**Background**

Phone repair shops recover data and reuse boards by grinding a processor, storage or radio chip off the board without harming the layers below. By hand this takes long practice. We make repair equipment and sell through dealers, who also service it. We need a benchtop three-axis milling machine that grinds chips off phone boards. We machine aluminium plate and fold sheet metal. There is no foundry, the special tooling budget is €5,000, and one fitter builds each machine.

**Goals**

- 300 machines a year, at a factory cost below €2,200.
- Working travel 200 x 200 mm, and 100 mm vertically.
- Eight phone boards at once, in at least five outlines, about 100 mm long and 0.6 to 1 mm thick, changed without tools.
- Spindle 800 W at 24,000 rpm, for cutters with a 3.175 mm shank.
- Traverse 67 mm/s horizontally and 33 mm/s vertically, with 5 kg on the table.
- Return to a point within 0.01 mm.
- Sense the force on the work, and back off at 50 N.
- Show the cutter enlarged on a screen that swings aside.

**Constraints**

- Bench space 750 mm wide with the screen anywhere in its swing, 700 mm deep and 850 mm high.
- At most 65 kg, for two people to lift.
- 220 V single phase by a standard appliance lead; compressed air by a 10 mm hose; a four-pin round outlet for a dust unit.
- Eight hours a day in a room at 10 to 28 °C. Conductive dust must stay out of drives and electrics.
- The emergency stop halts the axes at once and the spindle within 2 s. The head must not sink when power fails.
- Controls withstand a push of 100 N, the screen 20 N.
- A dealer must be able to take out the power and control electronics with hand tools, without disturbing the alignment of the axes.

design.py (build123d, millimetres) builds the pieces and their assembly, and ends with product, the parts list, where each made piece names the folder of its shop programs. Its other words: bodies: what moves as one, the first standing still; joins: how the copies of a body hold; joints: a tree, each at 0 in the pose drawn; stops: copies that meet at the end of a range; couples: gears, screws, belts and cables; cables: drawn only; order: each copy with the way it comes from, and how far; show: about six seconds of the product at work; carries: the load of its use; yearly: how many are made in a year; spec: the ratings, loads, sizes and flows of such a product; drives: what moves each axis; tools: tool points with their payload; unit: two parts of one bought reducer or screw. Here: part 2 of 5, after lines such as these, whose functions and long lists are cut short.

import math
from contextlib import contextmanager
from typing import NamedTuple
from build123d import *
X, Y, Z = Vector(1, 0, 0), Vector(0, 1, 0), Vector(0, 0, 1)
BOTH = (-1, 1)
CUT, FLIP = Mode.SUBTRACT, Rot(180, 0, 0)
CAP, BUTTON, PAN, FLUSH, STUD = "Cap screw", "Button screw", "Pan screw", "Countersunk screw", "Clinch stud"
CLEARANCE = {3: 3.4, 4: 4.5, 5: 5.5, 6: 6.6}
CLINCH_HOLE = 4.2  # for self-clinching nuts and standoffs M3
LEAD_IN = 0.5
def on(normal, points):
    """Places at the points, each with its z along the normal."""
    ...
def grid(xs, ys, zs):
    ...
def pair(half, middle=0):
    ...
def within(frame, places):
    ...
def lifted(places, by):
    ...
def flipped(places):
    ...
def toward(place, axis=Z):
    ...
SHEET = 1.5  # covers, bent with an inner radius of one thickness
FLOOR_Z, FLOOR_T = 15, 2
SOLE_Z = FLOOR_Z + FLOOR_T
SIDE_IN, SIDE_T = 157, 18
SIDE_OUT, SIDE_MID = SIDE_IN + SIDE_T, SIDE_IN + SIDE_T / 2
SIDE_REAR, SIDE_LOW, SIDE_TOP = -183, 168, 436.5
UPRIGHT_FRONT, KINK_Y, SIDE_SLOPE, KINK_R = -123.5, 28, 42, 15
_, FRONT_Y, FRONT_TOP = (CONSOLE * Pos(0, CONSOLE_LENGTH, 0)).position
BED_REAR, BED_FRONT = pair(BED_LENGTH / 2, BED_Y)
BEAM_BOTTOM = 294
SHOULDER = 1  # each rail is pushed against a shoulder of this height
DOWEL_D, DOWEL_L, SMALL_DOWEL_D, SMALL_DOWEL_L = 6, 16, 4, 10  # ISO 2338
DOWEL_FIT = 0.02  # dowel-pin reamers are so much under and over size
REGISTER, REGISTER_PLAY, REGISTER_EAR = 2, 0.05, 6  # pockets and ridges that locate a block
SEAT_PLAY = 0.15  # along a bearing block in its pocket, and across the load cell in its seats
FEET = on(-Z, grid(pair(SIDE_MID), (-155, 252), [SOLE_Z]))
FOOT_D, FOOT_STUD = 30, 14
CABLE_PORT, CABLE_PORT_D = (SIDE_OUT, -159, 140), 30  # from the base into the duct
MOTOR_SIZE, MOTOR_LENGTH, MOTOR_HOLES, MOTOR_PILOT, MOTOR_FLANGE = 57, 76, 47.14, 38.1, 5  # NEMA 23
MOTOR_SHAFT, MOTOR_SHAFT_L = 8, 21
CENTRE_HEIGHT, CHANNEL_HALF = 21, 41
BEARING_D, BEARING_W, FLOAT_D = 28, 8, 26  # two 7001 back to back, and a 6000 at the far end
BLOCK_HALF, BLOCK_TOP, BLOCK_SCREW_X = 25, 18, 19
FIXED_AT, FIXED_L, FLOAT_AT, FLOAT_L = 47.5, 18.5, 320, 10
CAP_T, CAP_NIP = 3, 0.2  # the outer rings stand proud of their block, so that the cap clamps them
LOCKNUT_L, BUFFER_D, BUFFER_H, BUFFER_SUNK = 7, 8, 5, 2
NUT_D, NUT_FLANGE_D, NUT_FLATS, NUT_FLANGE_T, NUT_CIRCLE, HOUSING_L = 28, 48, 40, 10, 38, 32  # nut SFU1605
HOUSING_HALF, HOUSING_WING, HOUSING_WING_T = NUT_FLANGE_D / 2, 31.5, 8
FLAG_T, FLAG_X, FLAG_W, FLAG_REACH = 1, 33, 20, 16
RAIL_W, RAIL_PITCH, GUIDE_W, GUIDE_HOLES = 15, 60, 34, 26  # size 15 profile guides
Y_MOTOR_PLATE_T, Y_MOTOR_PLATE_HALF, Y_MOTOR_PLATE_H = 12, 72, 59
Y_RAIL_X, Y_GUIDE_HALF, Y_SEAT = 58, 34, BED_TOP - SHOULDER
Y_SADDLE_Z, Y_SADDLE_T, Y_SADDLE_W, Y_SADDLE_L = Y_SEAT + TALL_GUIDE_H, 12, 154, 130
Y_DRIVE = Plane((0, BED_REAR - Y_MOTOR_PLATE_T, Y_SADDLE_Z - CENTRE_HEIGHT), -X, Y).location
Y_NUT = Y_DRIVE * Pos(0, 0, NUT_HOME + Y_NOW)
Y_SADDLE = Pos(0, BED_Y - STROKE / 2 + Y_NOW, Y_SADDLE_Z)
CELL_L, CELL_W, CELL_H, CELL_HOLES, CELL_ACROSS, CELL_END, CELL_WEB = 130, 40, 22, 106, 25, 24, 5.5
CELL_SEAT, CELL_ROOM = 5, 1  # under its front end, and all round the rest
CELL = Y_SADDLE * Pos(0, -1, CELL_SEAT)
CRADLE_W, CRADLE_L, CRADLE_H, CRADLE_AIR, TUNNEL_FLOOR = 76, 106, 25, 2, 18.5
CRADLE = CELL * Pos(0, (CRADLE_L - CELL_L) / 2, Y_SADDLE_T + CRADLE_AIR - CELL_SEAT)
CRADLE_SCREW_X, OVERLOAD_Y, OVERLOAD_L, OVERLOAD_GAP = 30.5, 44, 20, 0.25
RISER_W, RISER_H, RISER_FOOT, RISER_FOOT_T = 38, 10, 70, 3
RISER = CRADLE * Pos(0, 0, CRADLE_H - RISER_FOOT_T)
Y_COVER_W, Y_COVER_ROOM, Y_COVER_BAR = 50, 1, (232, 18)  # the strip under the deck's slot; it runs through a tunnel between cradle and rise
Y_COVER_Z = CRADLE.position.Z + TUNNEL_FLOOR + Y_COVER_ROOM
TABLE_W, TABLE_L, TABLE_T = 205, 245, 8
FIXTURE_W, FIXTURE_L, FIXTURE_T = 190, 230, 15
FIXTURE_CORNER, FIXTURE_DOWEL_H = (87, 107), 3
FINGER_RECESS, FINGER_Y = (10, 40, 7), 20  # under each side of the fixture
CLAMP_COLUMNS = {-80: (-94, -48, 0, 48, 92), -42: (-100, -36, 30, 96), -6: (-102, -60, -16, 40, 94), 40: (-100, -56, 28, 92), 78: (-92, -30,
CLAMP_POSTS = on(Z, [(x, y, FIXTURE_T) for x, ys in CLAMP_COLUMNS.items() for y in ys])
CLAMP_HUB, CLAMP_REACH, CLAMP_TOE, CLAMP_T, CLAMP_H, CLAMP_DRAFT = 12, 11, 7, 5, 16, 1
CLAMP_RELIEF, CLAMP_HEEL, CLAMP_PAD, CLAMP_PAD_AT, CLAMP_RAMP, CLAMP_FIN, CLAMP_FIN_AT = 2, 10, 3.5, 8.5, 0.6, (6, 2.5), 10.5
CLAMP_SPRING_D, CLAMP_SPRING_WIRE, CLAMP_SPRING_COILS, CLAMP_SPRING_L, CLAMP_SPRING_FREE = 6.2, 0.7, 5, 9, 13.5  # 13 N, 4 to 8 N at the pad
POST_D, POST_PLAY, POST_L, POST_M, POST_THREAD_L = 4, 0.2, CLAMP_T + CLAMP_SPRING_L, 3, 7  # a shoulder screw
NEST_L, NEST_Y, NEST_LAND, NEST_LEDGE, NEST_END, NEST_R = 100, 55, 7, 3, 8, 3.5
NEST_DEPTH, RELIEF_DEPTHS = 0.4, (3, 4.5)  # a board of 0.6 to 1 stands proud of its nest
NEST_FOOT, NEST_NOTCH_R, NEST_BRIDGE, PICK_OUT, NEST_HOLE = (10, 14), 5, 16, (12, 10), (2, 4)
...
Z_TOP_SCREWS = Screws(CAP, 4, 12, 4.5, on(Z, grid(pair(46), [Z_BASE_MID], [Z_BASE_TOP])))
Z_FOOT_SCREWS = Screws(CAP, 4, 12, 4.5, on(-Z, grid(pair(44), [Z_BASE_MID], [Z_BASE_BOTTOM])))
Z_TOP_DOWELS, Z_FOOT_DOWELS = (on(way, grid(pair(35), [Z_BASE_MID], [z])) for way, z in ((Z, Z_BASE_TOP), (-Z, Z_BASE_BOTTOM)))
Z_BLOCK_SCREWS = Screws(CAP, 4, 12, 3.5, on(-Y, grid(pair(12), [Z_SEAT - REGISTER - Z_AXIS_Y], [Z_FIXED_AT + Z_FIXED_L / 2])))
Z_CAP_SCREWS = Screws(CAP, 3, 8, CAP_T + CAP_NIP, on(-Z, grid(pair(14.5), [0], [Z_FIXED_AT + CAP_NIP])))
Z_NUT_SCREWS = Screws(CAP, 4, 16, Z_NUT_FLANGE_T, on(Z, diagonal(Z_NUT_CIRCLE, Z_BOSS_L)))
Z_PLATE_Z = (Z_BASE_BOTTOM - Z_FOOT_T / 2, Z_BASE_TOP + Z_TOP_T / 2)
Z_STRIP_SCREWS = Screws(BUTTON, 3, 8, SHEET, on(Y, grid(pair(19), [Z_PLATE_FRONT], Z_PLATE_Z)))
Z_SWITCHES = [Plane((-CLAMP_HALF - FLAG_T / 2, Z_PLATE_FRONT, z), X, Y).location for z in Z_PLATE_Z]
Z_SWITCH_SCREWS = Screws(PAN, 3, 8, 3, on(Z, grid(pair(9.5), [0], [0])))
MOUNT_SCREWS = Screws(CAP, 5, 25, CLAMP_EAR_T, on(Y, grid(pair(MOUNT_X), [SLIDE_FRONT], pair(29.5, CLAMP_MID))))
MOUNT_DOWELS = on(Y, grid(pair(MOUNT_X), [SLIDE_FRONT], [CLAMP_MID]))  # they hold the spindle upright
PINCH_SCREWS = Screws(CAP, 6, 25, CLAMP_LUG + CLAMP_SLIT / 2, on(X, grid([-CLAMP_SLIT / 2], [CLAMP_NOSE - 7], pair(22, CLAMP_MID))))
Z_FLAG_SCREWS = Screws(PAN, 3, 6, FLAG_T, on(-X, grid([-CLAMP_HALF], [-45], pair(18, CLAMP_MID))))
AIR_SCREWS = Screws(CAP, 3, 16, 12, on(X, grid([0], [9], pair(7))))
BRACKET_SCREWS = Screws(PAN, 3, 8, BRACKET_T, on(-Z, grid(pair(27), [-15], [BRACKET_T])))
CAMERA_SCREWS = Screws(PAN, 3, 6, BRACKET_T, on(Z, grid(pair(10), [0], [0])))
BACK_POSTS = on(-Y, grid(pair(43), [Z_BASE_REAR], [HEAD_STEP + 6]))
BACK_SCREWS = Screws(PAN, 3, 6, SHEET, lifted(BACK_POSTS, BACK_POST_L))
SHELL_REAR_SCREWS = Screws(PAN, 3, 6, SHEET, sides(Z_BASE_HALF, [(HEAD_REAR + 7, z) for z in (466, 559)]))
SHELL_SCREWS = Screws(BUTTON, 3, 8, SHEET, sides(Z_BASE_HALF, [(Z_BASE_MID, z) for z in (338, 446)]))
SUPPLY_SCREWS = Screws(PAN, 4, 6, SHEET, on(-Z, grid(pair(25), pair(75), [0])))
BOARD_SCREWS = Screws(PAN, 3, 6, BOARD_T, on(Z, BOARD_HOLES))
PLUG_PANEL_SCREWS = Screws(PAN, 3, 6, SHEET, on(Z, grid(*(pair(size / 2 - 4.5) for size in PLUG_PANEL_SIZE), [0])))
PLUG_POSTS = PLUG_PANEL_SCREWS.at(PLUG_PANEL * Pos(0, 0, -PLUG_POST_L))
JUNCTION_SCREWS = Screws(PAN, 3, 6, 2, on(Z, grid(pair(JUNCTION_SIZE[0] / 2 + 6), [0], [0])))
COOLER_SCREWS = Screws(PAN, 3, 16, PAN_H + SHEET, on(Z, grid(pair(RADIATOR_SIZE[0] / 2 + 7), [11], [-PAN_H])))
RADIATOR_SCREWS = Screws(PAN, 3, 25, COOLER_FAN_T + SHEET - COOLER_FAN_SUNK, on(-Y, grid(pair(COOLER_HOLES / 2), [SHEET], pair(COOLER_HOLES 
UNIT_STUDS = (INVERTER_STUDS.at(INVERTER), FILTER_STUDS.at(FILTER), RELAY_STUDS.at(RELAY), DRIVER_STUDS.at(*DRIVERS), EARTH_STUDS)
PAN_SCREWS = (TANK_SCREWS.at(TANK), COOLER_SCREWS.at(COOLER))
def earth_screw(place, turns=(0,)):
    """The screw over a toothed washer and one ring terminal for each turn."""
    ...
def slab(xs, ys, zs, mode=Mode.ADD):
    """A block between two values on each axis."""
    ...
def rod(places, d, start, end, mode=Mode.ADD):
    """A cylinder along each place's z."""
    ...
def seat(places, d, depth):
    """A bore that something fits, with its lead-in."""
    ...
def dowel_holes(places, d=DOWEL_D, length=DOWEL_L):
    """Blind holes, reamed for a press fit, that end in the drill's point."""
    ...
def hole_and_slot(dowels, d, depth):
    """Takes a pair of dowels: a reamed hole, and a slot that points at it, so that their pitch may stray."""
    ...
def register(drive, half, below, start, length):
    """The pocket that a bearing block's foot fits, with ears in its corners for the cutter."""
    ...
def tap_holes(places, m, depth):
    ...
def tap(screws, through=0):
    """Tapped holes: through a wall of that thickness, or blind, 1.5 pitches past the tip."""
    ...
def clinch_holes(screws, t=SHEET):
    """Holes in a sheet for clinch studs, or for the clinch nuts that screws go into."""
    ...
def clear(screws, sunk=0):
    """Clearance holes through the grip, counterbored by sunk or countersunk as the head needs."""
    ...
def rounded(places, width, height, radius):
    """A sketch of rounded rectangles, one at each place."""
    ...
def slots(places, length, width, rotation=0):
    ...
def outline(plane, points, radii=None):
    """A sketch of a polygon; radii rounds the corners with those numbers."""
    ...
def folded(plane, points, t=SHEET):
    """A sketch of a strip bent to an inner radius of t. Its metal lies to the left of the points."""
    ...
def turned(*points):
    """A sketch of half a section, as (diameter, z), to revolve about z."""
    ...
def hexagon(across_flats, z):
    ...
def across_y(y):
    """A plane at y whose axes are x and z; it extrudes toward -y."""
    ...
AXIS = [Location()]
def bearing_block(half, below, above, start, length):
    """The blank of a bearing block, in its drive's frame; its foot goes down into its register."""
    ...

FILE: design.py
def bearing_cap(half, height, bearing_d, screws):
    with BuildPart() as cap:
        extrude(rounded([Pos(0, 0, screws.places[0].position.Z - CAP_NIP)], 2 * half, height, 3), -CAP_T)
        rod(AXIS, bearing_d - 4, 0, FIXED_AT, CUT)
        clear(screws)
    return cap.part


def make_bearing_cap():
    return bearing_cap(BLOCK_HALF, 2 * BLOCK_TOP, BEARING_D, CAP_SCREWS)


def make_nut_housing():
    with BuildPart() as housing:
        slab(pair(HOUSING_HALF), (2 - CENTRE_HEIGHT, CENTRE_HEIGHT), (0, HOUSING_L))
        slab(pair(HOUSING_WING), (CENTRE_HEIGHT - HOUSING_WING_T, CENTRE_HEIGHT), (0, HOUSING_L))  # its screws lie beside the load cell
        seat(on(Z, [(0, 0, HOUSING_L)]), NUT_D, HOUSING_L)  # nut SFU1605
        tap(HOUSING_SCREWS, through=HOUSING_WING_T)
        tap(NUT_SCREWS)
        tap(FLAG_SCREWS)
    return housing.part


def make_limit_flag():
    blade = FLAG_X - FLAG_T / 2
    with BuildPart() as flag:
        section = [(HOUSING_HALF, 12), (HOUSING_HALF, -FLAG_T), (blade, -FLAG_T), (blade, -FLAG_REACH)]
        extrude(folded(Plane.XY.offset(HOUSING_L / 2), section, FLAG_T), FLAG_W / 2, both=True)
        clear(FLAG_SCREWS)
    return flag.part


def make_y_motor_plate():
    with BuildPart() as plate:
        extrude(rounded(AXIS, 2 * Y_MOTOR_PLATE_HALF, Y_MOTOR_PLATE_H, 3), Y_MOTOR_PLATE_T)
        seat(on(-Z, [(0, 0, 0)]), MOTOR_PILOT, Y_MOTOR_PLATE_T)  # NEMA 23 pilot
        tap(MOTOR_SCREWS, through=Y_MOTOR_PLATE_T)
        clear(Y_PLATE_SCREWS)
        hole_and_slot(Y_PLATE_DOWELS, DOWEL_D, Y_MOTOR_PLATE_T)
        tap_holes(within(Y_DRIVE.inverse(), COVER_POSTS), 3, 7)
    return plate.part


def cell_trough(seat_place):
    """A seat that one end of the load cell fits, and room for the rest of it, which lies toward -y."""
    with Locations(seat_place):
        slab(pair((CELL_W + SEAT_PLAY) / 2), pair(CELL_L), (0, CELL_H), CUT)
    room = seat_place * Pos(0, CELL_L / 2 - CELL_END - CELL_L, -CELL_ROOM)
    extrude(rounded([room], CELL_W + 2 * CELL_ROOM, 2 * CELL_L, 6.5), CELL_H, mode=CUT)


def make_y_saddle():
    cell = Y_SADDLE.inverse() * CELL
    with BuildPart() as saddle:
        slab(pair(Y_SADDLE_W / 2), pair(Y_SADDLE_L / 2), (0, Y_SADDLE_T))
        slab((Y_RAIL_X + GUIDE_W / 2, Y_SADDLE_W / 2), pair(Y_SADDLE_L / 2), (-REGISTER, 0))  # datum for one rail's blocks
        cell_trough(cell)
        for screws in (Y_GUIDE_SCREWS, HOUSING_SCREWS.at(Y_SADDLE.inverse() * Y_NUT)):
            clear(screws, sunk=Y_SADDLE_T - screws.grip)
        clear(CELL_SCREWS.at(cell))
    return saddle.part


def make_cradle():
    cell = CRADLE.inverse() * CELL
    with BuildPart() as cradle:
        slab(pair(CRADLE_W / 2), pair(CRADLE_L / 2), (0, CRADLE_H))
        cell_trough(cell * Pos(0, 0, CELL_H) * FLIP)
        slab(pair((RISER_FOOT + REGISTER_PLAY) / 2), pair(CRADLE_L / 2), (CRADLE_H - RISER_FOOT_T, CRADLE_H), CUT)  # keeps the riser square
        slab(pair(Y_COVER_W / 2 + Y_COVER_ROOM), pair(CRADLE_L / 2), (TUNNEL_FLOOR, CRADLE_H), CUT)
        clear(CRADLE_SCREWS.at(cell))
        tap(RISER_SCREWS.at(CRADLE.inverse() * RISER))
        rod(OVERLOAD_STOPS, 5, -CRADLE_H, CRADLE_H, CUT)  # M5
    return cradle.part


def make_riser():
    with BuildPart() as riser:
        slab(pair(RISER_FOOT / 2), pair(CRADLE_L / 2), (0, RISER_FOOT_T))
        slab(pair(RISER_W / 2), pair(CRADLE_L / 2), (0, RISER_H))
        clear(RISER_SCREWS)
        tap(TABLE_SCREWS.at(Pos(0, 0, RISER_H)), through=RISER_H)
        seat(lifted(TABLE_DOWELS, RISER_H), SMALL_DOWEL_D - DOWEL_FIT, RISER_H)
    return riser.part


def make_y_cover():
    """It keeps dust and fingers out of the deck's slot; a bar across its front end lies on the pillars."""
    bar_rear, bar_front = pair(Y_COVER_BAR[1] / 2, PILLAR_Y)
    half = [(Y_COVER_W / 2, BED_REAR - Y_MOTOR_PLATE_T - 6), (Y_COVER_W / 2, bar_rear), (Y_COVER_BAR[0] / 2, bar_rear), (Y_COVER_BAR[0] / 2, bar_front)]
    with BuildPart() as cover:
        extrude(outline(Plane.XY.offset(Y_COVER_Z), half + [(-x, y) for x, y in reversed(half)], dict.fromkeys(range(8), 2)), SHEET)
        clear(COVER_SCREWS)
        clear(COVER_BAR_SCREWS)
    return cover.part


def make_x_saddle():
    datum = X_AXIS_Z - X_RAIL_HALF - GUIDE_W / 2
    with BuildPart() as saddle:
        slab(pair(X_SADDLE_W / 2), (X_SADDLE_Y, Z_BASE_REAR), pair(X_SADDLE_H / 2, X_AXIS_Z))
        slab(pair(X_SADDLE_W / 2), (X_SADDLE_Y - REGISTER, Z_BASE_REAR), (datum - X_RIDGE_W, datum))  # datum for the lower blocks
        slab(pair(X_SADDLE_W / 2), (X_SADDLE_Y + X_SADDLE_T, Z_BASE_REAR), pair(X_SADDLE_H / 2 - X_LAND_H, X_AXIS_Z), CUT)  # the way cover passes here
        for screws in (X_GUIDE_SCREWS, HOUSING_SCREWS.at(HEAD.inverse() * X_NUT)):
            clear(screws, sunk=Z_BASE_REAR - X_SADDLE_Y - screws.grip)
        tap(Z_BASE_SCREWS, through=Z_BASE_REAR - X_SADDLE_Y)
        hole_and_slot(flipped(Z_BASE_DOWELS), DOWEL_D, Z_BASE_REAR - X_SADDLE_Y)
    return saddle.part


def make_way_cover():
    with BuildPart() as cover:
        extrude(rounded([Plane((0, UPRIGHT_FRONT, X_AXIS_Z), X, Y)], WAY_COVER_L, WAY_COVER_H, 2), SHEET)
        clear(WAY_SCREWS)
    return cover.part


# ================================================================ table and fixture
def make_table():
    with BuildPart() as table:
        extrude(rounded(AXIS, TABLE_W, TABLE_L, 2), TABLE_T)
        clear(TABLE_SCREWS, sunk=TABLE_T - TABLE_SCREWS.grip)
        hole_and_slot(TABLE_DOWELS, SMALL_DOWEL_D, TABLE_T)
        tap(FIXTURE_SCREWS.at(Pos(0, 0, TABLE_T)), through=TABLE_T)
        seat(lifted(FIXTURE_DOWELS, TABLE_T), SMALL_DOWEL_D - DOWEL_FIT, TABLE_T)
    return table.part


def nest_shape(top, half, ys, side, notch_y, notch_r, foot_y=None):
    """A sketch of a strip between two ys, with a round notch in one side, and with a foot on that side."""
    with BuildSketch(top) as sketch:
        with Locations((0, sum(ys) / 2)):
            RectangleRounded(2 * half, abs(ys[1] - ys[0]), NEST_R)
        if foot_y:
            with Locations((side * half, foot_y)):
                RectangleRounded(2 * NEST_FOOT[0], NEST_FOOT[1], NEST_R)
        if min(ys) < notch_y < max(ys):
            with Locations((side * (half + notch_r - NEST_NOTCH_R), notch_y)):
                Circle(notch_r, mode=CUT)
            fillet(sketch.vertices().sort_by_distance((side * half, notch_y, 0))[:2], NEST_R)
    return sketch.sketch


def make_fixture():
    columns, (inner, outer) = list(CLAMP_COLUMNS), pair(NEST_L / 2, NEST_Y)
    with BuildPart() as fixture:
        extrude(rounded(AXIS, FIXTURE_W, FIXTURE_L, 3), FIXTURE_T)
        for s, row in zip(BOTH, NESTS):
            for left, right, (side, foot, notch, chip) in zip(columns, columns[1:], row):
                top, half = Pos((left + right) / 2, 0, FIXTURE_T), (right - left) / 2 - NEST_LAND
                extrude(nest_shape(top, half, (s * inner, s * outer), side, s * notch, NEST_NOTCH_R, s * foot), -NEST_DEPTH, mode=CUT)
                # Room for the parts under the board, on both sides of the bridge that carries it under the chip.
                for ys, depth in zip(((inner + NEST_END, chip - NEST_BRIDGE / 2), (chip + NEST_BRIDGE / 2, outer - NEST_END)), RELIEF_DEPTHS):
                    extrude(nest_shape(top, half - NEST_LEDGE, [s * y for y in ys], side, s * notch, NEST_NOTCH_R + NEST_LEDGE), -depth, mode=CUT)
                extrude(rounded([top * Pos(0, s * outer, 0)], *PICK_OUT, NEST_R), -RELIEF_DEPTHS[0], mode=CUT)  # a nail gets under the board here
                rod(within(top, on(Z, grid(pair(half / 2), [s * (inner + NEST_END / 2)], [0]))), NEST_HOLE[0], -NEST_HOLE[1], 0, CUT)
        tap_holes(CLAMP_POSTS, POST_M, POST_THREAD_L + 1)
        clear(FIXTURE_SCREWS, sunk=FIXTURE_T - FIXTURE_SCREWS.grip)
        hole_and_slot(FIXTURE_DOWELS, SMALL_DOWEL_D, FIXTURE_DOWEL_H + 2)
        deep, long, high = FINGER_RECESS
        extrude(rounded(on(Z, grid(pair(FIXTURE_W / 2), [FINGER_Y], [0])), 2 * deep, long, 6.5), high, mode=CUT)
    return fixture.part


def make_swing_clamp():
    """It is lifted and turned by its fin. Its arm clears the parts on a board, and only the pad bears, over the nest's ledge."""
    with BuildPart() as clamp:
        with BuildSketch(Plane.XY.offset(CLAMP_RELIEF)):
            with BuildLine():
                lean = math.asin((CLAMP_HUB - CLAMP_TOE) / 2 / CLAMP_REACH)
                right, left = (Vector(math.sin(lean), s * math.cos(lean)) for s in BOTH)
                flank = Line(right * CLAMP_HUB / 2, X * CLAMP_REACH + right * CLAMP_TOE / 2)
                toe = TangentArc(flank @ 1, X * CLAMP_REACH + left * CLAMP_TOE / 2, tangent=flank % 1)
                back = Line(toe @ 1, left * CLAMP_HUB / 2)
                TangentArc(back @ 1, flank @ 0, tangent=back % 1)
            make_face()
        extrude(amount=CLAMP_T - CLAMP_RELIEF, taper=CLAMP_DRAFT)
        extrude(slots([Pos(CLAMP_FIN_AT, 0, CLAMP_T)], *CLAMP_FIN), CLAMP_H - CLAMP_T, taper=CLAMP_DRAFT)
        rod(AXIS, CLAMP_HEEL, 0, CLAMP_RELIEF)
        rod([Pos(CLAMP_PAD_AT, 0, 0)], CLAMP_PAD, 0, CLAMP_RELIEF)
        arm = [face for face in clamp.faces().filter_by(Axis.Z) if face.inner_wires()]
        fillet([edge for face in arm for root in face.inner_wires() for edge in root.edges()], 0.7)
        chamfer(clamp.edges().group_by(Axis.Z)[0], CLAMP_RAMP)  # rides up onto the board
        rod(AXIS, POST_D + POST_PLAY, 0, CLAMP_T, CUT)  # turns on its post
    return clamp.part


# ================================================================ Z axis
def make_z_base():
    half = [(Z_HEEL_HALF, Z_BASE_BOTTOM), (Z_BASE_HALF, Z_HEEL_TOP), (Z_BASE_HALF, Z_BASE_TOP)]
    with BuildPart() as base:
        extrude(outline(across_y(Z_SEAT + SHOULDER), half + [(-x, z) for x, z in reversed(half)]), Z_SEAT + SHOULDER - Z_BASE_REAR)
        slab(pair(Z_RAIL_X + RAIL_W / 2), (Z_SEAT, Z_AXIS_Y), (Z_BASE_BOTTOM, Z_BASE_TOP), CUT)
        thickness = Z_SEAT - Z_BASE_REAR
        tap(Z_RAIL_SCREWS, through=thickness)
        register(Z_DRIVE, Z_BLOCK_HALF, Z_AXIS_Y - Z_SEAT, Z_FIXED_AT + CAP_NIP, Z_FIXED_L - CAP_NIP)  # it takes the screw's thrust
        clear(Z_BLOCK_SCREWS.at(Z_DRIVE), sunk=thickness - REGISTER - Z_BLOCK_SCREWS.grip)
        clear(Z_BASE_SCREWS, sunk=thickness - Z_BASE_SCREWS.grip)
        seat(flipped(Z_BASE_DOWELS), DOWEL_D - DOWEL_FIT, thickness)
        dowel_holes(Z_TOP_DOWELS + Z_FOOT_DOWELS, SMALL_DOWEL_D, SMALL_DOWEL_L)
        for screws in (Z_TOP_SCREWS, Z_FOOT_SCREWS, SHELL_SCREWS, JUNCTION_SCREWS.at(HEAD_JUNCTION), earth_screw(HEAD_EARTH, HEAD_TAGS)):
            tap(screws)
        tap_holes(BACK_POSTS, 3, 7)
    return base.part


def z_end_plate(half, rear, bottom, thickness, screws, dowels, switch):
    """The blank of the plate at either end of the Z base, with the holes that both have."""
    extrude(rounded([Pos(0, (rear + Z_PLATE_FRONT) / 2, bottom)], 2 * half, Z_PLATE_FRONT - rear, 1), thickness)
    clear(screws, sunk=thickness - screws.grip)
    hole_and_slot(dowels, SMALL_DOWEL_D, thickness)
    tap(Z_STRIP_SCREWS)
    tap(Z_SWITCH_SCREWS.at(switch))


def make_z_motor_plate():
    with BuildPart() as plate:
        z_end_plate(Z_PLATE_HALF, Z_PLATE_REAR, Z_BASE_TOP, Z_TOP_T, Z_TOP_SCREWS, Z_TOP_DOWELS, Z_SWITCHES[1])
        seat([Z_DRIVE * FLIP], MOTOR_PILOT, Z_TOP_T)  # NEMA 23 pilot
        tap(MOTOR_SCREWS.at(Z_DRIVE), through=Z_TOP_T)
    return plate.part


def make_z_foot_plate():
    with BuildPart() as plate:
        z_end_plate(Z_FOOT_HALF, Z_BASE_REAR, Z_BASE_BOTTOM - Z_FOOT_T, Z_FOOT_T, Z_FOOT_SCREWS, Z_FOOT_DOWELS, Z_SWITCHES[0])
        top = Pos(0, Z_AXIS_Y, Z_BASE_BOTTOM)
        seat([top], Z_FLOAT_D, Z_FLOAT_W + 1.5)  # a 626, with 0.5 to slide as the screw warms
        rod([top], Z_FLOAT_D - 3, -Z_FOOT_T, 0, CUT)
        rod(within(top, on(Z, diagonal(Z_NUT_CIRCLE, 0))), 8, -4, 0, CUT)  # the nut's screw heads dip in here
        tap(BRACKET_SCREWS.at(BRACKET), through=Z_FOOT_T)
    return plate.part


def make_z_bearing_block():
    with BuildPart() as block:
        bearing_block(Z_BLOCK_HALF, Z_AXIS_Y - Z_SEAT, Z_BLOCK_TOP, Z_FIXED_AT + CAP_NIP, Z_FIXED_L - CAP_NIP)
        seat(on(-Z, [(0, 0, Z_FIXED_AT + CAP_NIP)]), Z_BEARING_D, 2 * Z_BEARING_W - CAP_NIP)  # two 708
        rod(AXIS, Z_BEARING_D - 4, Z_FIXED_AT, Z_FIXED_AT + Z_FIXED_L, CUT)
        tap(Z_CAP_SCREWS)
        tap(Z_BLOCK_SCREWS)
    return block.part


def make_z_bearing_cap():
    return bearing_cap(Z_BLOCK_HALF + 0.5, 2 * Z_BLOCK_TOP, Z_BEARING_D, Z_CAP_SCREWS)

def make_z_slide():
    boss_end = SLIDE_NOTCH + Z_BOSS_L
    with BuildPart() as slide:
        slab(pair(Z_PLATE_HALF), (SLIDE_REAR, SLIDE_FRONT), (0, SLIDE_L))
        slab(pair(Z_BLOCK_HALF + 1.5), (SLIDE_REAR, Z_AXIS_Y + Z_BLOCK_TOP + 1), (boss_end, SLIDE_L), CUT)  # passes over the bearing block
        fillet(slide.edges().filter_by(Axis.Y).group_by(Axis.Z)[1], 5.5)
        slab(pair(Z_NUT_FLANGE_D / 2 + 1), (SLIDE_REAR, SLIDE_FRONT), (0, SLIDE_NOTCH), CUT)  # for the nut's flange
        slab(pair(Z_BOSS_HALF), (Z_AXIS_Y - Z_NUT_FLATS / 2, SLIDE_REAR), (SLIDE_NOTCH, boss_end))
        slab(pair(Z_STRIP_HALF + 2), (Z_PLATE_FRONT - SHEET, SLIDE_FRONT), (0, SLIDE_L), CUT)  # the cover strip passes here
        slab((Z_RAIL_X + GUIDE_W / 2, Z_PLATE_HALF), (SLIDE_REAR - REGISTER, SLIDE_REAR), (0, SLIDE_L))  # datum for one rail's blocks
        seat([Z_NUT * Pos(0, 0, Z_BOSS_L)], Z_NUT_D, Z_BOSS_L)  # nut SFU1204
        clear(Z_GUIDE_SCREWS, sunk=SLIDE_FRONT - SLIDE_REAR - Z_GUIDE_SCREWS.grip)
        tap(Z_NUT_SCREWS.at(Z_NUT))
        tap(MOUNT_SCREWS)
        seat(MOUNT_DOWELS, SMALL_DOWEL_D - DOWEL_FIT, SMALL_DOWEL_L / 2 + 2)
    return slide.part


def make_z_cover_strip():
    bottom, top = Z_BASE_BOTTOM - Z_FOOT_T, Z_BASE_TOP + Z_TOP_T + 1
    with BuildPart() as strip:
        extrude(rounded([Plane((0, Z_PLATE_FRONT, (bottom + top) / 2), X, Y)], 2 * Z_STRIP_HALF, top - bottom, 2), SHEET)
        clear(Z_STRIP_SCREWS)
    return strip.part


def make_spindle_clamp():
    """Two ears, a six-sided body and the lug that is slit."""
    ear, corner = SLIDE_FRONT + CLAMP_EAR_T, SPINDLE_Y + 16
    half = [(Z_PLATE_HALF, SLIDE_FRONT), (Z_PLATE_HALF, ear), (CLAMP_HALF, ear), (CLAMP_HALF, corner),
            (CLAMP_HALF + corner - CLAMP_NECK, CLAMP_NECK), (CLAMP_LUG, CLAMP_NECK), (CLAMP_LUG, CLAMP_NOSE)]
    with BuildPart() as clamp:
        extrude(outline(Plane.XY.offset(CLAMP_FROM), half + [(-x, y) for x, y in reversed(half)]), CLAMP_TO - CLAMP_FROM)
        seat([Pos(0, SPINDLE_Y, CLAMP_TO)], SPINDLE_D, CLAMP_TO - CLAMP_FROM)  # 65 H7
        slab(pair(CLAMP_SLIT / 2), (SPINDLE_Y, CLAMP_NOSE), (CLAMP_FROM, CLAMP_TO), CUT)
        clear(MOUNT_SCREWS)
        hole_and_slot(MOUNT_DOWELS, SMALL_DOWEL_D, SMALL_DOWEL_L / 2 + 2)
        clear(PINCH_SCREWS)
        tap(PINCH_SCREWS, through=CLAMP_LUG - CLAMP_SLIT / 2)
        tap(AIR_SCREWS.at(AIR_BLOCK), through=CLAMP_HALF)  # into the bore
        for screws in (Z_FLAG_SCREWS, earth_screw(SLIDE_EARTH)):
            tap(screws)
    return clamp.part


def make_z_flag():
    """A flat blade on the clamp, with a paddle at each end that enters that end's switch."""
    low = Z_PLATE_Z[0] - Z_UNDERRUN - Z_BASE_BOTTOM - BUFFER_H
    high = Z_PLATE_Z[1] + Z_OVERRUN - Z_BASE_BOTTOM - BUFFER_H - Z_STROKE
    tip, spine, front = SLIDE_FRONT + 1.5, SLIDE_FRONT + CLAMP_EAR_T + 1, -39
    corners = [(tip, low), (front, low), (front, high), (tip, high), (tip, CLAMP_TO + 1), (spine, CLAMP_TO + 1), (spine, CLAMP_FROM - 1), (tip, CLAMP_FROM - 1)]
    with BuildPart() as flag:
        extrude(outline(Plane.YZ.offset(-CLAMP_HALF), corners, {1: 2, 2: 2, 5: 1, 6: 1}), -FLAG_T)
        clear(Z_FLAG_SCREWS)
    return flag.part


def make_air_block():
    """Joins the air hose to the jointed pipe."""
    deep, wide, high = AIR_BLOCK_SIZE
    with BuildPart() as block:
        extrude(rounded([Pos(deep / 2, 0, 0)], deep, wide, 1), high / 2, both=True)
        rod([AIR_PORT], 8, -high / 2, high / 2, CUT)  # M8 right through; both fittings go in with thread sealant
        clear(AIR_SCREWS, sunk=deep - AIR_SCREWS.grip)
    return block.part


def make_camera_bracket():
    tilt, length, foot = math.radians(CAMERA_TILT), 19, 20
    with BuildPart() as bracket:
        section = [(-foot, 0), (0, 0), (length * math.cos(tilt), -length * math.sin(tilt))]
        extrude(folded(Plane.YZ, section, BRACKET_T), 33, both=True)
        clear(BRACKET_SCREWS)
        clear(CAMERA_SCREWS.at(BRACKET.inverse() * CAMERA))
    return bracket.part


# ================================================================ covers
def make_floor():
    tail, end = BOX_HALF - SHEET - 0.5, BOX_REAR + SHEET + 0.5
    half = [(tail, end), (tail, SIDE_REAR), (SIDE_OUT, SIDE_REAR), (SIDE_OUT, FRONT_Y)]
    with BuildPart() as floor:
        extrude(outline(Plane.XY.offset(FLOOR_Z), half + [(-x, y) for x, y in reversed(half)], {0: 2, 7: 2}), FLOOR_T)
        clear(FLOOR_SCREWS)
        rod(FEET, CLEARANCE[6], 0, FLOOR_T, CUT)
        extrude(slots(on(Z, FLOOR_VENTS), 20, 6, 90), FLOOR_T, mode=CUT)  # the fan's air leaves here and by the deck's slot
    return floor.part


def make_drawer():
    """It carries the electrics, slides on the floor on two runners, and comes out with the rear box."""
    wall = BOX_REAR + SHEET
    with BuildPart() as drawer:
        runners = [(DRAWER_HALF, SOLE_Z), (DRAWER_HALF, DRAWER_Z), (-DRAWER_HALF, DRAWER_Z), (-DRAWER_HALF, SOLE_Z)]
        extrude(folded(across_y(DRAWER_FRONT), runners), DRAWER_FRONT - DRAWER_REAR)
        tab = [(wall, DRAWER_Z + DRAWER_TAB_H), (wall, DRAWER_Z - SHEET), (DRAWER_REAR, DRAWER_Z - SHEET)]
        extrude(folded(Plane.YZ.offset(DRAWER_TAB[0]), tab), DRAWER_TAB[1] - DRAWER_TAB[0])
        rod(DRAWER_STUDS, CLEARANCE[5], 0, SHEET, CUT)
        clear(SUPPLY_SCREWS.at(SUPPLY))
        for screws in (*UNIT_STUDS, PLUG_POSTS):
            clinch_holes(screws)
        clinch_holes(BOARD_SCREWS.at(BOARD), BOARD_POST)
    return drawer.part


def make_plug_panel():
    with BuildPart() as panel:
        extrude(rounded(AXIS, *PLUG_PANEL_SIZE, 3), SHEET)
        rod(SOCKETS.values(), SOCKET_D + 0.2, -SHEET, 0, CUT)
        clear(PLUG_PANEL_SCREWS)
    return panel.part


def make_rear_box():
    tab = SIDE_REAR - SHEET
    section = [(-SIDE_OUT, tab), (-BOX_HALF, tab), (-BOX_HALF, BOX_REAR), (BOX_HALF, BOX_REAR), (BOX_HALF, tab), (SIDE_OUT, tab)]
    with BuildPart() as box:
        extrude(folded(Plane.XY.offset(FLOOR_Z), section), BOX_TOP - FLOOR_Z)
        slab(pair(SIDE_OUT), (tab - 3 * SHEET, SIDE_REAR), (TAB_TOP, BOX_TOP), CUT)  # the deck's skirt passes over the tabs
        rod(on(-Y, [FAN]), FAN_SIZE - 3, -SHEET, 0, CUT)
        rod(on(-Y, [SOCKET]), SOCKET_D + 0.2, -SHEET, 0, CUT)
        extrude(rounded([Plane(INLET, X, Y)], *INLET_CUTOUT, 2), SHEET, mode=CUT)
        clear(FAN_SCREWS)
        clear(TAB_SCREWS)
        clinch_holes(SKIRT_SCREWS)
        clinch_holes(INLET_SCREWS)
        clinch_holes(MAT_SCREWS.at(FAN_FACE))
    return box.part


def make_deck():
    half, rear, bend = BOX_HALF + SHEET, BOX_REAR - SHEET, 2 * SHEET
    with BuildPart() as deck:
        skirts = [(half, SKIRT_BOTTOM), (half, DECK_TOP), (-half, DECK_TOP), (-half, SKIRT_BOTTOM)]
        extrude(folded(across_y(SKIRT_FRONT), skirts), SKIRT_FRONT - rear - bend - 0.5)
        extrude(folded(Plane.YZ, [(DECK_FRONT, DECK_TOP), (rear, DECK_TOP), (rear, SKIRT_BOTTOM)]), half - bend - 0.5, both=True)
        below = (SKIRT_BOTTOM, DECK_TOP - bend - 0.5)  # the skirts close the corners under the bends
        slab(pair(half), (rear, BOX_REAR), below)
        for s in BOTH:
            slab((s * BOX_HALF, s * half), (BOX_REAR + 0.5, SKIRT_FRONT), below)
        extrude(rounded([Pos(0, (SLOT_REAR + SLOT_FRONT) / 2, DECK_TOP)], SLOT_W, SLOT_FRONT - SLOT_REAR, 1), -SHEET, mode=CUT)
        notch = CABLE_PORT_D + 6
        extrude(rounded([Plane((BOX_HALF, CABLE_PORT[1], CABLE_PORT[2] - notch / 2), Y, X)], notch, 2 * notch, 6), SHEET, mode=CUT)  # over the cables
        clear(SKIRT_SCREWS)
    return deck.part


def make_bridge_tray():
    """Floor and end walls of the bridge's housing, with the front wall of the overhang and a lip down the beam's back."""
    rear, heel, bend = BRIDGE_REAR + SHEET, DUCT_MOUTH_Y, 2 * SHEET
    wall_z, top = BRIDGE_BOTTOM + bend + 0.5, SIDE_TOP - 0.3
    with BuildPart() as tray:
        trough = [(BRIDGE_FROM, top), (BRIDGE_FROM, BRIDGE_BOTTOM), (BRIDGE_TO, BRIDGE_BOTTOM), (BRIDGE_TO, top)]
        extrude(folded(across_y(BRIDGE_FRONT - bend - 0.5), trough), BRIDGE_FRONT - rear - 2 * bend - 1)
        slab((BRIDGE_FROM, SIDE_OUT + 1), (heel, BRIDGE_FRONT), (BRIDGE_BOTTOM, wall_z), CUT)  # the beam and the uprights stand here
        slab((BRIDGE_FROM + bend + 0.5, BRIDGE_TO - bend - 0.5), (rear + SHEET, heel), (BRIDGE_BOTTOM, TRAY_Z))
        left = [(BRIDGE_FROM, BRIDGE_FRONT), (BRIDGE_FROM, rear), (BRIDGE_FROM + FLANGE_W, rear)]
        right = [(BRIDGE_TO - FLANGE_W, rear), (BRIDGE_TO, rear), (BRIDGE_TO, BRIDGE_FRONT)]
        for section in (left, right):
            extrude(folded(Plane.XY.offset(wall_z), section), BRIDGE_TOP - LIP_W - 0.5 - wall_z)
        slab((BRIDGE_FROM, BRIDGE_FROM + SHEET), (heel, BRIDGE_FRONT), (wall_z, top))
        slab((BRIDGE_TO - SHEET, BRIDGE_TO), (heel, BRIDGE_FRONT), (wall_z, top))
        lip = [(SIDE_REAR, BEAM_BOTTOM), (SIDE_REAR, TRAY_Z), (rear + SHEET, TRAY_Z)]
        extrude(folded(Plane.YZ, lip), SIDE_IN, both=True)
        front = [(DUCT_FRONT, BRIDGE_BOTTOM), (BRIDGE_FRONT, BRIDGE_BOTTOM), (BRIDGE_FRONT, top)]
        extrude(folded(Plane.YZ.offset(SIDE_OUT + 1), front), BRIDGE_TO - bend - SIDE_OUT - 1.5)
        slab((SIDE_OUT + 1, BRIDGE_TO - SHEET - 0.5), (BRIDGE_FRONT - SHEET, BRIDGE_FRONT), (wall_z, top))
        slab((SIDE_OUT, DUCT_OUT - SHEET), (heel, DUCT_FRONT - SHEET), (BRIDGE_BOTTOM, TRAY_Z), CUT)  # mouth of the duct
        vents = [Plane(place.position, X, toward(place)) for place in TRAY_VENTS]
        extrude(slots(vents, 44, 6), SHEET, mode=CUT)  # the radiator's air comes in here, past the X motor
        extrude(rounded([DRAIN], DRAIN_D + 6, DRAIN_D + 16, 3), -SHEET, mode=CUT)
        clear(TRAY_SCREWS)
        for screws in (END_SCREWS, *PAN_SCREWS):
            clinch_holes(screws)
        rod([GROMMET], GROMMET_HOLE, 0, SHEET, CUT)
    return tray.part


def make_bridge_cover():
    """The top, which stays on with the conduits; its lip lies inside the back."""
    lip = BRIDGE_REAR + SHEET
    with BuildPart() as cover:
        section = [(BRIDGE_FRONT - 1, BRIDGE_TOP), (lip, BRIDGE_TOP), (lip, BRIDGE_TOP - LIP_W)]
        extrude(folded(Plane.YZ.offset(BRIDGE_FROM), section), BRIDGE_TO - BRIDGE_FROM)
        rod([Pos(*FILLER, BRIDGE_TOP)], FILLER_D, -SHEET, 0, CUT)
        rod(on(Z, BRIDGE_GLANDS), GLAND_THREAD + 0.5, -SHEET, 0, CUT)
        clear(TOP_SCREWS)
    return cover.part


def make_bridge_back():
    """It carries no cable, and opens the whole bridge with two screws."""
    pitch, middle, under = VENT_SLOT + VENT_WEB, (BRIDGE_BOTTOM + BRIDGE_TOP) / 2, BRIDGE_BOTTOM - SHEET
    rows = [(k - (VENT_ROWS - 1) / 2) * VENT_PITCH for k in range(VENT_ROWS)]
    edge = pitch + (VENT_SLOT - VENT_DOT) / 2
    with BuildPart() as back:
        section = [(BRIDGE_REAR, SIDE_TOP), (BRIDGE_REAR, under), (BRIDGE_REAR + LIP_W, under)]
        extrude(folded(Plane.YZ.offset(BRIDGE_FROM), section), BRIDGE_TO - BRIDGE_FROM)
        with BuildSketch(Plane((VENT_X, BRIDGE_REAR, middle), X, -Y)):
            with Locations(*grid((-pitch, 0, pitch), rows[1::2], [0]), *grid(pair(pitch / 2), rows[::2], [0])):
                Rectangle(VENT_SLOT, VENT_H)
            with Locations(*grid(pair(edge) + pair(edge - VENT_DOT - 3), rows[::2], [0])):
                Rectangle(VENT_DOT, VENT_H)
        extrude(amount=-SHEET, mode=CUT)
        clear(END_SCREWS)
    return back.part


def make_drip_pan():
    """It lies under tank, radiator and hose joints, which stand on its bosses, and drains away from the duct."""
    def plan(z, inset, radii):
        (left, right), (rear, front), (tail_x, tail_y) = PAN_XS, PAN_YS, PAN_TAIL
        left, rear, right, front, tail_x, tail_y = left + inset, rear + inset, right - inset, front - inset, tail_x - inset, tail_y - inset
        corners = [(left, rear), (right, rear), (right, tail_y), (tail_x, tail_y), (tail_x, front), (left, front)]
        return outline(Plane.XY.offset(z), corners, dict.fromkeys(range(6), radii))

    with BuildPart() as pan:
        extrude(plan(TRAY_Z, 0, 6.5), PAN_H)
        extrude(plan(TRAY_Z + PAN_WALL, PAN_WALL, 6.5), PAN_H, mode=CUT)
        for screws in PAN_SCREWS:
            rod(screws.places, PAN_BOSS_D, 0, PAN_H)
            clear(screws)
        rod([DRAIN], DRAIN_D + 0.5, 0, PAN_WALL, CUT)
    return pan.part


def make_duct():
    top, bend = BRIDGE_BOTTOM - 0.5, 2 * SHEET
    with BuildPart() as duct:
        section = [(SIDE_OUT, SIDE_REAR), (DUCT_OUT, SIDE_REAR), (DUCT_OUT, DUCT_FRONT), (SIDE_OUT, DUCT_FRONT)]
        extrude(folded(Plane.XY.offset(DUCT_BOTTOM + bend + 0.5), section), top - DUCT_BOTTOM - bend - 0.5)
        flap = [(SIDE_OUT, DUCT_BOTTOM), (DUCT_OUT, DUCT_BOTTOM), (DUCT_OUT, top)]
        extrude(folded(across_y(DUCT_FRONT - bend - 0.5), flap), DUCT_FRONT - SIDE_REAR - 2 * bend - 1)
        for wall in ((SIDE_REAR, SIDE_REAR + SHEET), (DUCT_FRONT - SHEET, DUCT_FRONT)):
            slab((SIDE_OUT, DUCT_OUT - bend - 0.5), wall, (DUCT_BOTTOM, top))
        clear(DUCT_SCREWS)
    return duct.part


SHELL_TOP = HEAD_TOP - SHEET - 0.2  # the weld fills this gap under the roof
SHELL_MID = HEAD_HALF - SHEET / 2


def make_head_shell():
    """Both sides and the half-round front in one rolled sheet; the front is cut on a slant above and below."""
    with BuildPart() as shell:
        with BuildSketch(Plane.YZ):
            roof, chin = (HEAD_HALF * math.tan(math.radians(a)) for a in (ROOF_SLOPE, CHIN_SLOPE))
            nose = HEAD_ROUND_Y + HEAD_HALF
            Polygon((HEAD_ROUND_Y, HEAD_BOTTOM), (nose, HEAD_BOTTOM + chin), (nose, SHELL_TOP - roof), (HEAD_ROUND_Y, SHELL_TOP), align=None)
        wedge = extrude(amount=HEAD_HALF, both=True, mode=Mode.PRIVATE)
        arc = Edge.make_three_point_arc((SHELL_MID, HEAD_ROUND_Y), (0, HEAD_ROUND_Y + SHELL_MID), (-SHELL_MID, HEAD_ROUND_Y))
        front = (Face.extrude(arc, Z * HEAD_TOP) & wedge).face()
        thicken(front, SHEET / 2, both=True)
        corners = [(Z_BASE_REAR, HEAD_BOTTOM), (HEAD_ROUND_Y, HEAD_BOTTOM), (HEAD_ROUND_Y, SHELL_TOP), (ROOF_REAR - 0.2, SHELL_TOP), (ROOF_REAR - 0.2, HEAD_TOP),
                   (HEAD_REAR, HEAD_TOP), (HEAD_REAR, HEAD_STEP), (Z_BASE_REAR, HEAD_STEP)]
        for x in pair(SHELL_MID):
            extrude(outline(Plane.YZ.offset(x), corners, {5: 2 * SHEET, 7: 1}), SHEET / 2, both=True)
        clear(SHELL_SCREWS)
        clear(SHELL_REAR_SCREWS)
    return shell.part


def make_head_roof():
    slope, under = math.radians(ROOF_SLOPE), HEAD_TOP - SHEET
    length, straight = (SHELL_MID - 0.5) / math.cos(slope), 2
    with BuildPart() as roof:
        section = [(ROOF_REAR, under), (HEAD_ROUND_Y, under), (HEAD_ROUND_Y + straight * math.cos(slope), under - straight * math.sin(slope))]
        extrude(folded(Plane.YZ, section), SHELL_MID, both=True)
        with BuildSketch(Pos(0, HEAD_ROUND_Y, under) * Rot(-ROOF_SLOPE, 0, 0) * Pos(0, straight, 0)):
            Ellipse(SHELL_MID, length - straight)
            split(bisect_by=Plane.XZ, keep=Keep.BOTTOM)
        extrude(amount=SHEET)
    return roof.part


def make_head_back():
    """It carries all that enters the head, and stays on when the shell is drawn off forward."""
    front, bend, seam = HEAD_REAR + FLANGE_W, 2 * SHEET + 0.5, ROOF_REAR - 0.3
    with BuildPart() as back:
        section = [(-Z_BASE_HALF, front), (-Z_BASE_HALF, HEAD_REAR), (Z_BASE_HALF, HEAD_REAR), (Z_BASE_HALF, front)]
        extrude(folded(Plane.XY.offset(HEAD_STEP), section), HEAD_TOP - bend - HEAD_STEP)
        extrude(folded(Plane.YZ, [(seam, HEAD_TOP), (HEAD_REAR, HEAD_TOP), (HEAD_REAR, HEAD_STEP)]), Z_BASE_HALF - bend, both=True)
        slab(pair(Z_BASE_HALF - 0.3), (HEAD_REAR + bend, seam), (HEAD_TOP - SHEET, HEAD_TOP))
        rod(on(Z, HEAD_GLANDS), GLAND_THREAD + 0.5, -SHEET, 0, CUT)
        rod(on(-Y, [HEAD_PORT]), HEAD_PORT_D + 0.5, -SHEET, 0, CUT)
        clear(BACK_SCREWS)
        clinch_holes(SHELL_REAR_SCREWS)
    return back.part


def make_radiator_bracket():
    with BuildPart() as bracket:
        extrude(folded(Plane.YZ, [(0, COOLER_Z + COOLER_FAN_SIZE / 2 + 3), (0, 0), (20, 0)]), RADIATOR_SIZE[0] / 2 + 13, both=True)
        rod(on(Y, [(0, 0, COOLER_Z)]), COOLER_FAN_SIZE - 4, 0, SHEET, CUT)
        clear(COOLER_SCREWS)
        clear(RADIATOR_SCREWS)
    return bracket.part


# ================================================================ monitor arm
def make_arm_socket():
    (foot, wide), nose = SOCKET_FOOT, SOCKET_REACH + SOCKET_W / 2
    half = [(0, wide / 2), (-foot, wide / 2), (-foot, SOCKET_W / 2), (-nose, SOCKET_W / 2)]
    with BuildPart() as socket:
        extrude(outline(Plane.XY, half + [(x, -y) for x, y in reversed(half)], {2: 2.5, 3: 8, 4: 8, 5: 2.5}), SOCKET_H)
        seat([Pos(-SOCKET_REACH, 0, SOCKET_H)], PIVOT_D, SOCKET_H)
        clear(ARM_SCREWS)
        tap(LOCK_SCREW, through=SOCKET_W / 2)
    return socket.part


def pivot_profile():
    """As (diameter, z): the shank that turns in the socket, and the collar that carries the arm."""
    shank, c = PIVOT_D - 0.04, LEAD_IN
    return [(shank - 2 * c, -SOCKET_H), (shank, c - SOCKET_H), (shank, 0), (LINK_W - 1, 0), (LINK_W - 1, PIVOT_COLLAR)]


def make_arm_pivot():
    with BuildPart() as pivot:
        revolve(turned((0, -SOCKET_H), *pivot_profile(), (0, PIVOT_COLLAR)))
        rod([Pos(0, 0, -SOCKET_H / 2)], PIVOT_D, *pair(GROOVE_W / 2), CUT)
        rod([Pos(0, 0, -SOCKET_H / 2)], GROOVE_D, *pair(GROOVE_W / 2))
        tap_holes([Pos(0, 0, PIVOT_COLLAR)], 5, PIVOT_TAP)
    return pivot.part


def arm_link(length, far_d):
    extrude(slots([Pos(length / 2, 0, 0)], length + LINK_W, LINK_W), LINK_T)
    rod([Pos(length, 0, 0)], far_d, 0, LINK_T, CUT)


def make_inner_link():
    with BuildPart() as link:
        arm_link(INNER_LINK_L, ELBOW_SCREW.m)  # tapped M5 at the elbow
        clear(PIVOT_SCREW)
        seat([Pos(INNER_LINK_L - ELBOW_STOP_AT, 0, LINK_T)], SMALL_DOWEL_D - DOWEL_FIT, LINK_T)
    return link.part


def make_outer_link():
    with BuildPart() as link:
        arm_link(OUTER_LINK_L, CLEARANCE[5])
        extrude(rounded(AXIS, LINK_W, LINK_W, 1), LINK_T)  # this square tail meets the elbow's stop
        clear(ELBOW_SCREW)
    return link.part


def make_control_board():
    with BuildPart() as board:
        extrude(rounded(AXIS, *BOARD_SIZE, BOARD_R), BOARD_T)
        rod(on(Z, BOARD_HOLES), 3.2, 0, BOARD_T, CUT)
    return board.part


def make_clamp_spring():
    with BuildPart() as spring:
        rod(AXIS, CLAMP_SPRING_D, 0, CLAMP_SPRING_L)
        rod(AXIS, CLAMP_SPRING_D - 2 * CLAMP_SPRING_WIRE, 0, CLAMP_SPRING_L, CUT)
    return spring.part


# ================================================================ standard parts
HEADS = {  # diameter and height of each head
    CAP: {3: (5.5, 3), 4: (7, 4), 5: (8.5, 5), 6: (10, 6)},
    BUTTON: {3: (5.7, 1.65), 4: (7.6, 2.2), 5: (9.5, 2.75)},
    PAN: {3: (5.6, 2.4), 4: (8, 3.1)},
    FLUSH: {3: (6.72, 1.86), 5: (11.2, 3.1), 6: (13.44, 3.72)},
}
KEYS = {CAP: {3: 2.5, 4: 3, 5: 4, 6: 5}, BUTTON: {3: 2, 4: 2.5, 5: 3}, FLUSH: {3: 2, 5: 3, 6: 4}}


def make_screw(kind, m, length):
    d, h = HEADS[kind][m]
    head = {CAP: [(m, 0), (d, 0), (d, 0.9 * h), (0.9 * d, h), (0, h)],
            BUTTON: [(m, 0), (d, 0), (d, 0.15 * h), (0.9 * d, 0.4 * h), (0.45 * d, h), (0, h)],
            PAN: [(m, 0), (d, 0), (d, 0.45 * h), (0.6 * d, h), (0, h)],
            FLUSH: [(m, -h), (d, 0), (0, 0)]}[kind]
    top = head[-1][1]
    with BuildPart() as screw:
        revolve(turned((0, -length), (0.77 * m, -length), (m, 0.12 * m - length), *head))
        if kind == PAN:
            slab(pair(0.25 * d), pair(0.12 * m), (0.45 * h, h), CUT)
            slab(pair(0.12 * m), pair(0.25 * d), (0.45 * h, h), CUT)
        else:
            extrude(hexagon(KEYS[kind][m], top), -0.55 * h, mode=CUT)
    return screw.part


def make_set_screw():
    with BuildPart() as screw:
        revolve(turned((0, -OVERLOAD_L), (3.8, -OVERLOAD_L), (5, 0.6 - OVERLOAD_L), (5, 0), (0, 0)))
        extrude(hexagon(2.5, 0), -3, mode=CUT)
    return screw.part


def make_shoulder_screw():
    """z = 0 is the shoulder, which it is tightened on."""
    shank = POST_D - 0.02
    with BuildPart() as screw:
        revolve(turned((0, -POST_THREAD_L), (POST_M - 0.7, -POST_THREAD_L), (POST_M, 0.35 - POST_THREAD_L), (POST_M, 0), (shank, 0), (shank, POST_L),
                       (7, POST_L), (7, POST_L + 2.7), (6.4, POST_L + 3), (0, POST_L + 3)))
        extrude(hexagon(2, POST_L + 3), -2, mode=CUT)
    return screw.part


def make_dowel(d, length):
    with BuildPart() as dowel:
        rod(AXIS, d, 0, length)
        chamfer(dowel.edges().filter_by(GeomType.CIRCLE), d / 10)
    return dowel.part


def make_nut(m, across_flats, height):
    with BuildPart() as nut:
        extrude(hexagon(across_flats, 0), height)
        rod(AXIS, m, 0, height, CUT)
    return nut.part


def make_lock_nut(m, across_flats, hex_h, height):
    """ISO 10511, with its nylon insert in a collar."""
    with BuildPart() as nut:
        extrude(hexagon(across_flats, 0), hex_h)
        rod(AXIS, 0.95 * across_flats, hex_h, height)
        rod(AXIS, m, 0, height, CUT)
    return nut.part


def make_clinch_nut():
    with BuildPart() as nut:
        revolve(turned((3, -0.9), (CLINCH_HOLE, -0.9), (CLINCH_HOLE, 0), (6.3, 0), (6.3, 1.5), (3, 1.5)))
    return nut.part


def make_ring(bore, outside, width):
    with BuildPart() as ring:
        rod(AXIS, outside, 0, width)
        rod(AXIS, bore, 0, width, CUT)
    return ring.part


def make_e_clip(groove, outside, thickness):
    """Its mouth opens toward +x."""
    with BuildPart() as clip:
        add(make_ring(groove, outside, thickness))
        slab((0, outside), pair(0.42 * groove), (0, thickness), CUT)
    return clip.part


def make_lock_washer():
    with BuildPart() as washer:
        add(make_ring(4.3, 8, LOCK_WASHER_T))
        with PolarLocations(4, 12):
            Box(2, 0.5, 2, mode=CUT)
    return washer.part


def make_stud(m, length):
    with BuildPart() as stud:
        rod(AXIS, m, 0, length)
    return stud.part


def race(bore, outside):
    return bore + 0.32 * (outside - bore)


def make_inner_ring(bore, outside, width):
    return make_ring(bore, race(bore, outside), width)


def make_outer_ring(bore, outside, width):
    return make_ring(race(bore, outside) + 0.06, outside, width)


def make_post(length):
    """A hexagon standoff M3, male below z = 0 and female at its top."""
    with BuildPart() as post:
        extrude(hexagon(5.5, 0), length)
        rod(AXIS, 3, -6, 0)
        rod(AXIS, 3, length - 7, length, CUT)
    return post.part


def make_buffer():
    with BuildPart() as buffer:
        revolve(turned((0, 0), (BUFFER_D, 0), (6.7, -BUFFER_H), (0, -BUFFER_H)))
    return buffer.part


def make_foot():
    """z = 0 is the top of the floor sheet, and z points down."""
    with BuildPart() as foot:
        revolve(turned((0, 2 - FOOT_STUD), (6, 2 - FOOT_STUD), (6, 6), (15, 6), (FOOT_D, SOLE_Z - 4), (FOOT_D, SOLE_Z), (0, SOLE_Z)))
        extrude(hexagon(13, FLOOR_T), 4)
    return foot.part


# ================================================================ guides, screws and motors
def rail_section(plane, height, play=0):
    half, waist, top = RAIL_W / 2 + play, RAIL_W / 2 - 1.5 + play, height + play
    flank = [(half, 0), (half, height - 7 + play), (waist, height - 5.5 + play), (waist, height - 4 - play), (half, height - 2.5 - play), (half, top)]
    return outline(plane, flank + [(-x, z) for x, z in reversed(flank)])


def make_rail(length, height):
    with BuildPart() as rail:
        extrude(rail_section(Plane.XZ, height), length / 2, both=True)
        screws = rail_screws(length, height)
        clear(screws)
        rod(screws.places, 7.5, screws.grip, height, CUT)
    return rail.part


def make_guide(length, height, rail_height, holes, depth):
    """A guide block: the steel body, and an end cap with its wiper at each end."""
    with BuildPart() as guide:
        slab(pair(GUIDE_W / 2), pair(length / 2 - 8), (4.5, height))
        slab(pair(GUIDE_W / 2 - 0.5), pair(length / 2), (4.5, height - 1))
        extrude(rail_section(Plane.XZ, rail_height, play=0.03), length / 2, both=True, mode=CUT)
        rod(holes, 4, -depth, 0, CUT)
    return guide.part


def make_ball_screw(d, journal_d, end_d, start, thread_at, shoulder, far_shoulder, far_width, clip):
    """Its machined ends have a flat for the coupling and a groove for the clip."""
    (groove, _, clip_t), clip_at = clip, far_shoulder + far_width
    land, end = clip_at + clip_t + 0.05, clip_at + 2.5
    with BuildPart() as screw:
        revolve(turned((0, start), (end_d - 1, start), (end_d, start + 0.5), (end_d, thread_at), (journal_d, thread_at), (journal_d, shoulder),
                       (d, shoulder), (d, far_shoulder - 1), (end_d + 4, far_shoulder), (end_d, far_shoulder),
                       (end_d, clip_at), (groove, clip_at), (groove, land), (end_d, land), (end_d, end - 0.5), (end_d - 1, end), (0, end)))
        slab(pair(end_d), (end_d / 2 - 0.5, end_d), (start, thread_at - 1), CUT)
    return screw.part


def make_ball_nut(screw_d, body_d, body_l, flange_d, flats, flange_t, screws):
    with BuildPart() as nut:
        rod(AXIS, flange_d, body_l, body_l + flange_t)
        slab(pair(flange_d), pair(flats / 2), (0, body_l + flange_t), Mode.INTERSECT)
        rod(AXIS, body_d - 0.04, 0, body_l)
        rod(AXIS, screw_d + 0.1, 0, body_l + flange_t, CUT)
        clear(screws)
        clear(screws._replace(places=within(Rot(0, 0, 45), screws.places[1:3])))  # the flange's two spare holes
    return nut.part


def make_locknut(m, outside, length):
    """Its collar at z = 0 bears on the inner ring alone."""
    with BuildPart() as nut:
        revolve(turned((m, 0), (m + 4.5, 0), (m + 4.5, -1), (outside, -1), (outside, -length), (m, -length)))
        for s in BOTH:
            slab(pair(outside), (s * (outside / 2 - 1), s * outside), (-length, -CAP_T), CUT)
    return nut.part


def make_coupling(d, length, screw_d):
    """Two clamp hubs and the spider between them; the motor's shaft enters at z = 0."""
    with BuildPart() as coupling:
        a, b = pair(length / 8, length / 2)
        revolve(turned((MOTOR_SHAFT, 0), (d, 0), (d, a), (d - 2, a), (d - 2, b), (d, b), (d, length), (screw_d, length), (screw_d, b), (0, b), (0, a), (MOTOR_SHAFT, a)))
        for z in (length / 6, 5 * length / 6):
            rod(on(Y, [(d / 2 - 3.5, 0, z)]), 4.5, 2, d, CUT)
    return coupling.part


def screw_start(coupling_at, coupling_l):
    """The screw goes as far into its hub as the motor's shaft does into the other."""
    return 2 * coupling_at + coupling_l - MOTOR_SHAFT_L

ROTOR_D, ROTOR_Z = 28, (-MOTOR_LENGTH + 12, -12)


def make_stepper():
    """The front face at z = 0, the shaft toward +z, the leads at -y."""
    with BuildPart() as motor:
        extrude(rounded(AXIS, MOTOR_SIZE, MOTOR_SIZE, 4), -MOTOR_LENGTH)
        extrude(rounded(lifted(MOTOR_SCREWS.places, MOTOR_FLANGE), 12, 12, 4), MOTOR_LENGTH, mode=CUT)
        rod(AXIS, MOTOR_PILOT - 0.05, 0, 1.6)
        rod(MOTOR_SCREWS.places, 5, 0, MOTOR_FLANGE, CUT)
        rod(AXIS, MOTOR_SHAFT + 0.06, 3 - MOTOR_LENGTH, 2, CUT)
        rod(AXIS, ROTOR_D + 0.4, ROTOR_Z[0] - 0.1, ROTOR_Z[1] + 0.1, CUT)
        slab(pair(7), (-MOTOR_SIZE / 2 - 8, -MOTOR_SIZE / 2), (3 - MOTOR_LENGTH, 13 - MOTOR_LENGTH))
    return motor.part


def make_stepper_rotor():
    with BuildPart() as rotor:
        rod(AXIS, MOTOR_SHAFT, 4 - MOTOR_LENGTH, MOTOR_SHAFT_L)
        rod(AXIS, ROTOR_D, *ROTOR_Z)
        slab(pair(4), (MOTOR_SHAFT / 2 - 0.5, MOTOR_SHAFT), (5, MOTOR_SHAFT_L), CUT)
    return rotor.part


def make_limit_switch():
    """A fork that the flag passes along y, with its tail and lead at +y."""
    with BuildPart() as switch:
        slab(pair(6.7), pair(3.5), (0, 15))
        slab(pair(6.7), (0, 18), (0, SWITCH_SCREWS.grip))
        slab(pair(2.5), pair(3.5), (SWITCH_SCREWS.grip, 15), CUT)
        clear(SWITCH_SCREWS)
    return switch.part


def make_z_limit_switch():
    with BuildPart() as switch:
        slab(pair(12.5), pair(3.2), (0, Z_SWITCH_SCREWS.grip))
        slab(pair(6), pair(3.2), (0, 11))
        slab(pair(2), pair(3.2), (Z_SWITCH_SCREWS.grip, 11), CUT)
        clear(Z_SWITCH_SCREWS)
    return switch.part


CELL_TAPS = CELL_SCREWS.places + CRADLE_SCREWS.places


def make_load_cell():
    with BuildPart() as cell:
        slab(pair(CELL_W / 2), pair(CELL_L / 2), (0, CELL_H))
        rod(on(X, grid([0], pair(15), [CELL_H / 2])), CELL_H - 2 * CELL_WEB, -CELL_W, CELL_W, CUT)
        slab(pair(CELL_W), pair(15), pair(2, CELL_H / 2), CUT)
        rod(CELL_TAPS, 6, -CELL_H, 0, CUT)
    return cell.part


# ================================================================ spindle, lamp, camera and air
SPINDLE_PLUG, SPINDLE_NIPPLES = Pos(0, 14, SPINDLE_L) * Rot(0, 0, 161.5), grid(pair(19), [-10], [SPINDLE_L])
SPINDLE_SOCKET, PLUG_EXIT = (18, 14), (22, 0, 22)  # the angled plug's cable leaves sideways
SHAFT_D, SHAFT_TOP, ARMATURE_D, ARMATURE_Z, COLLET_L = 17, SPINDLE_L - 20, 30, (35, 115), 18
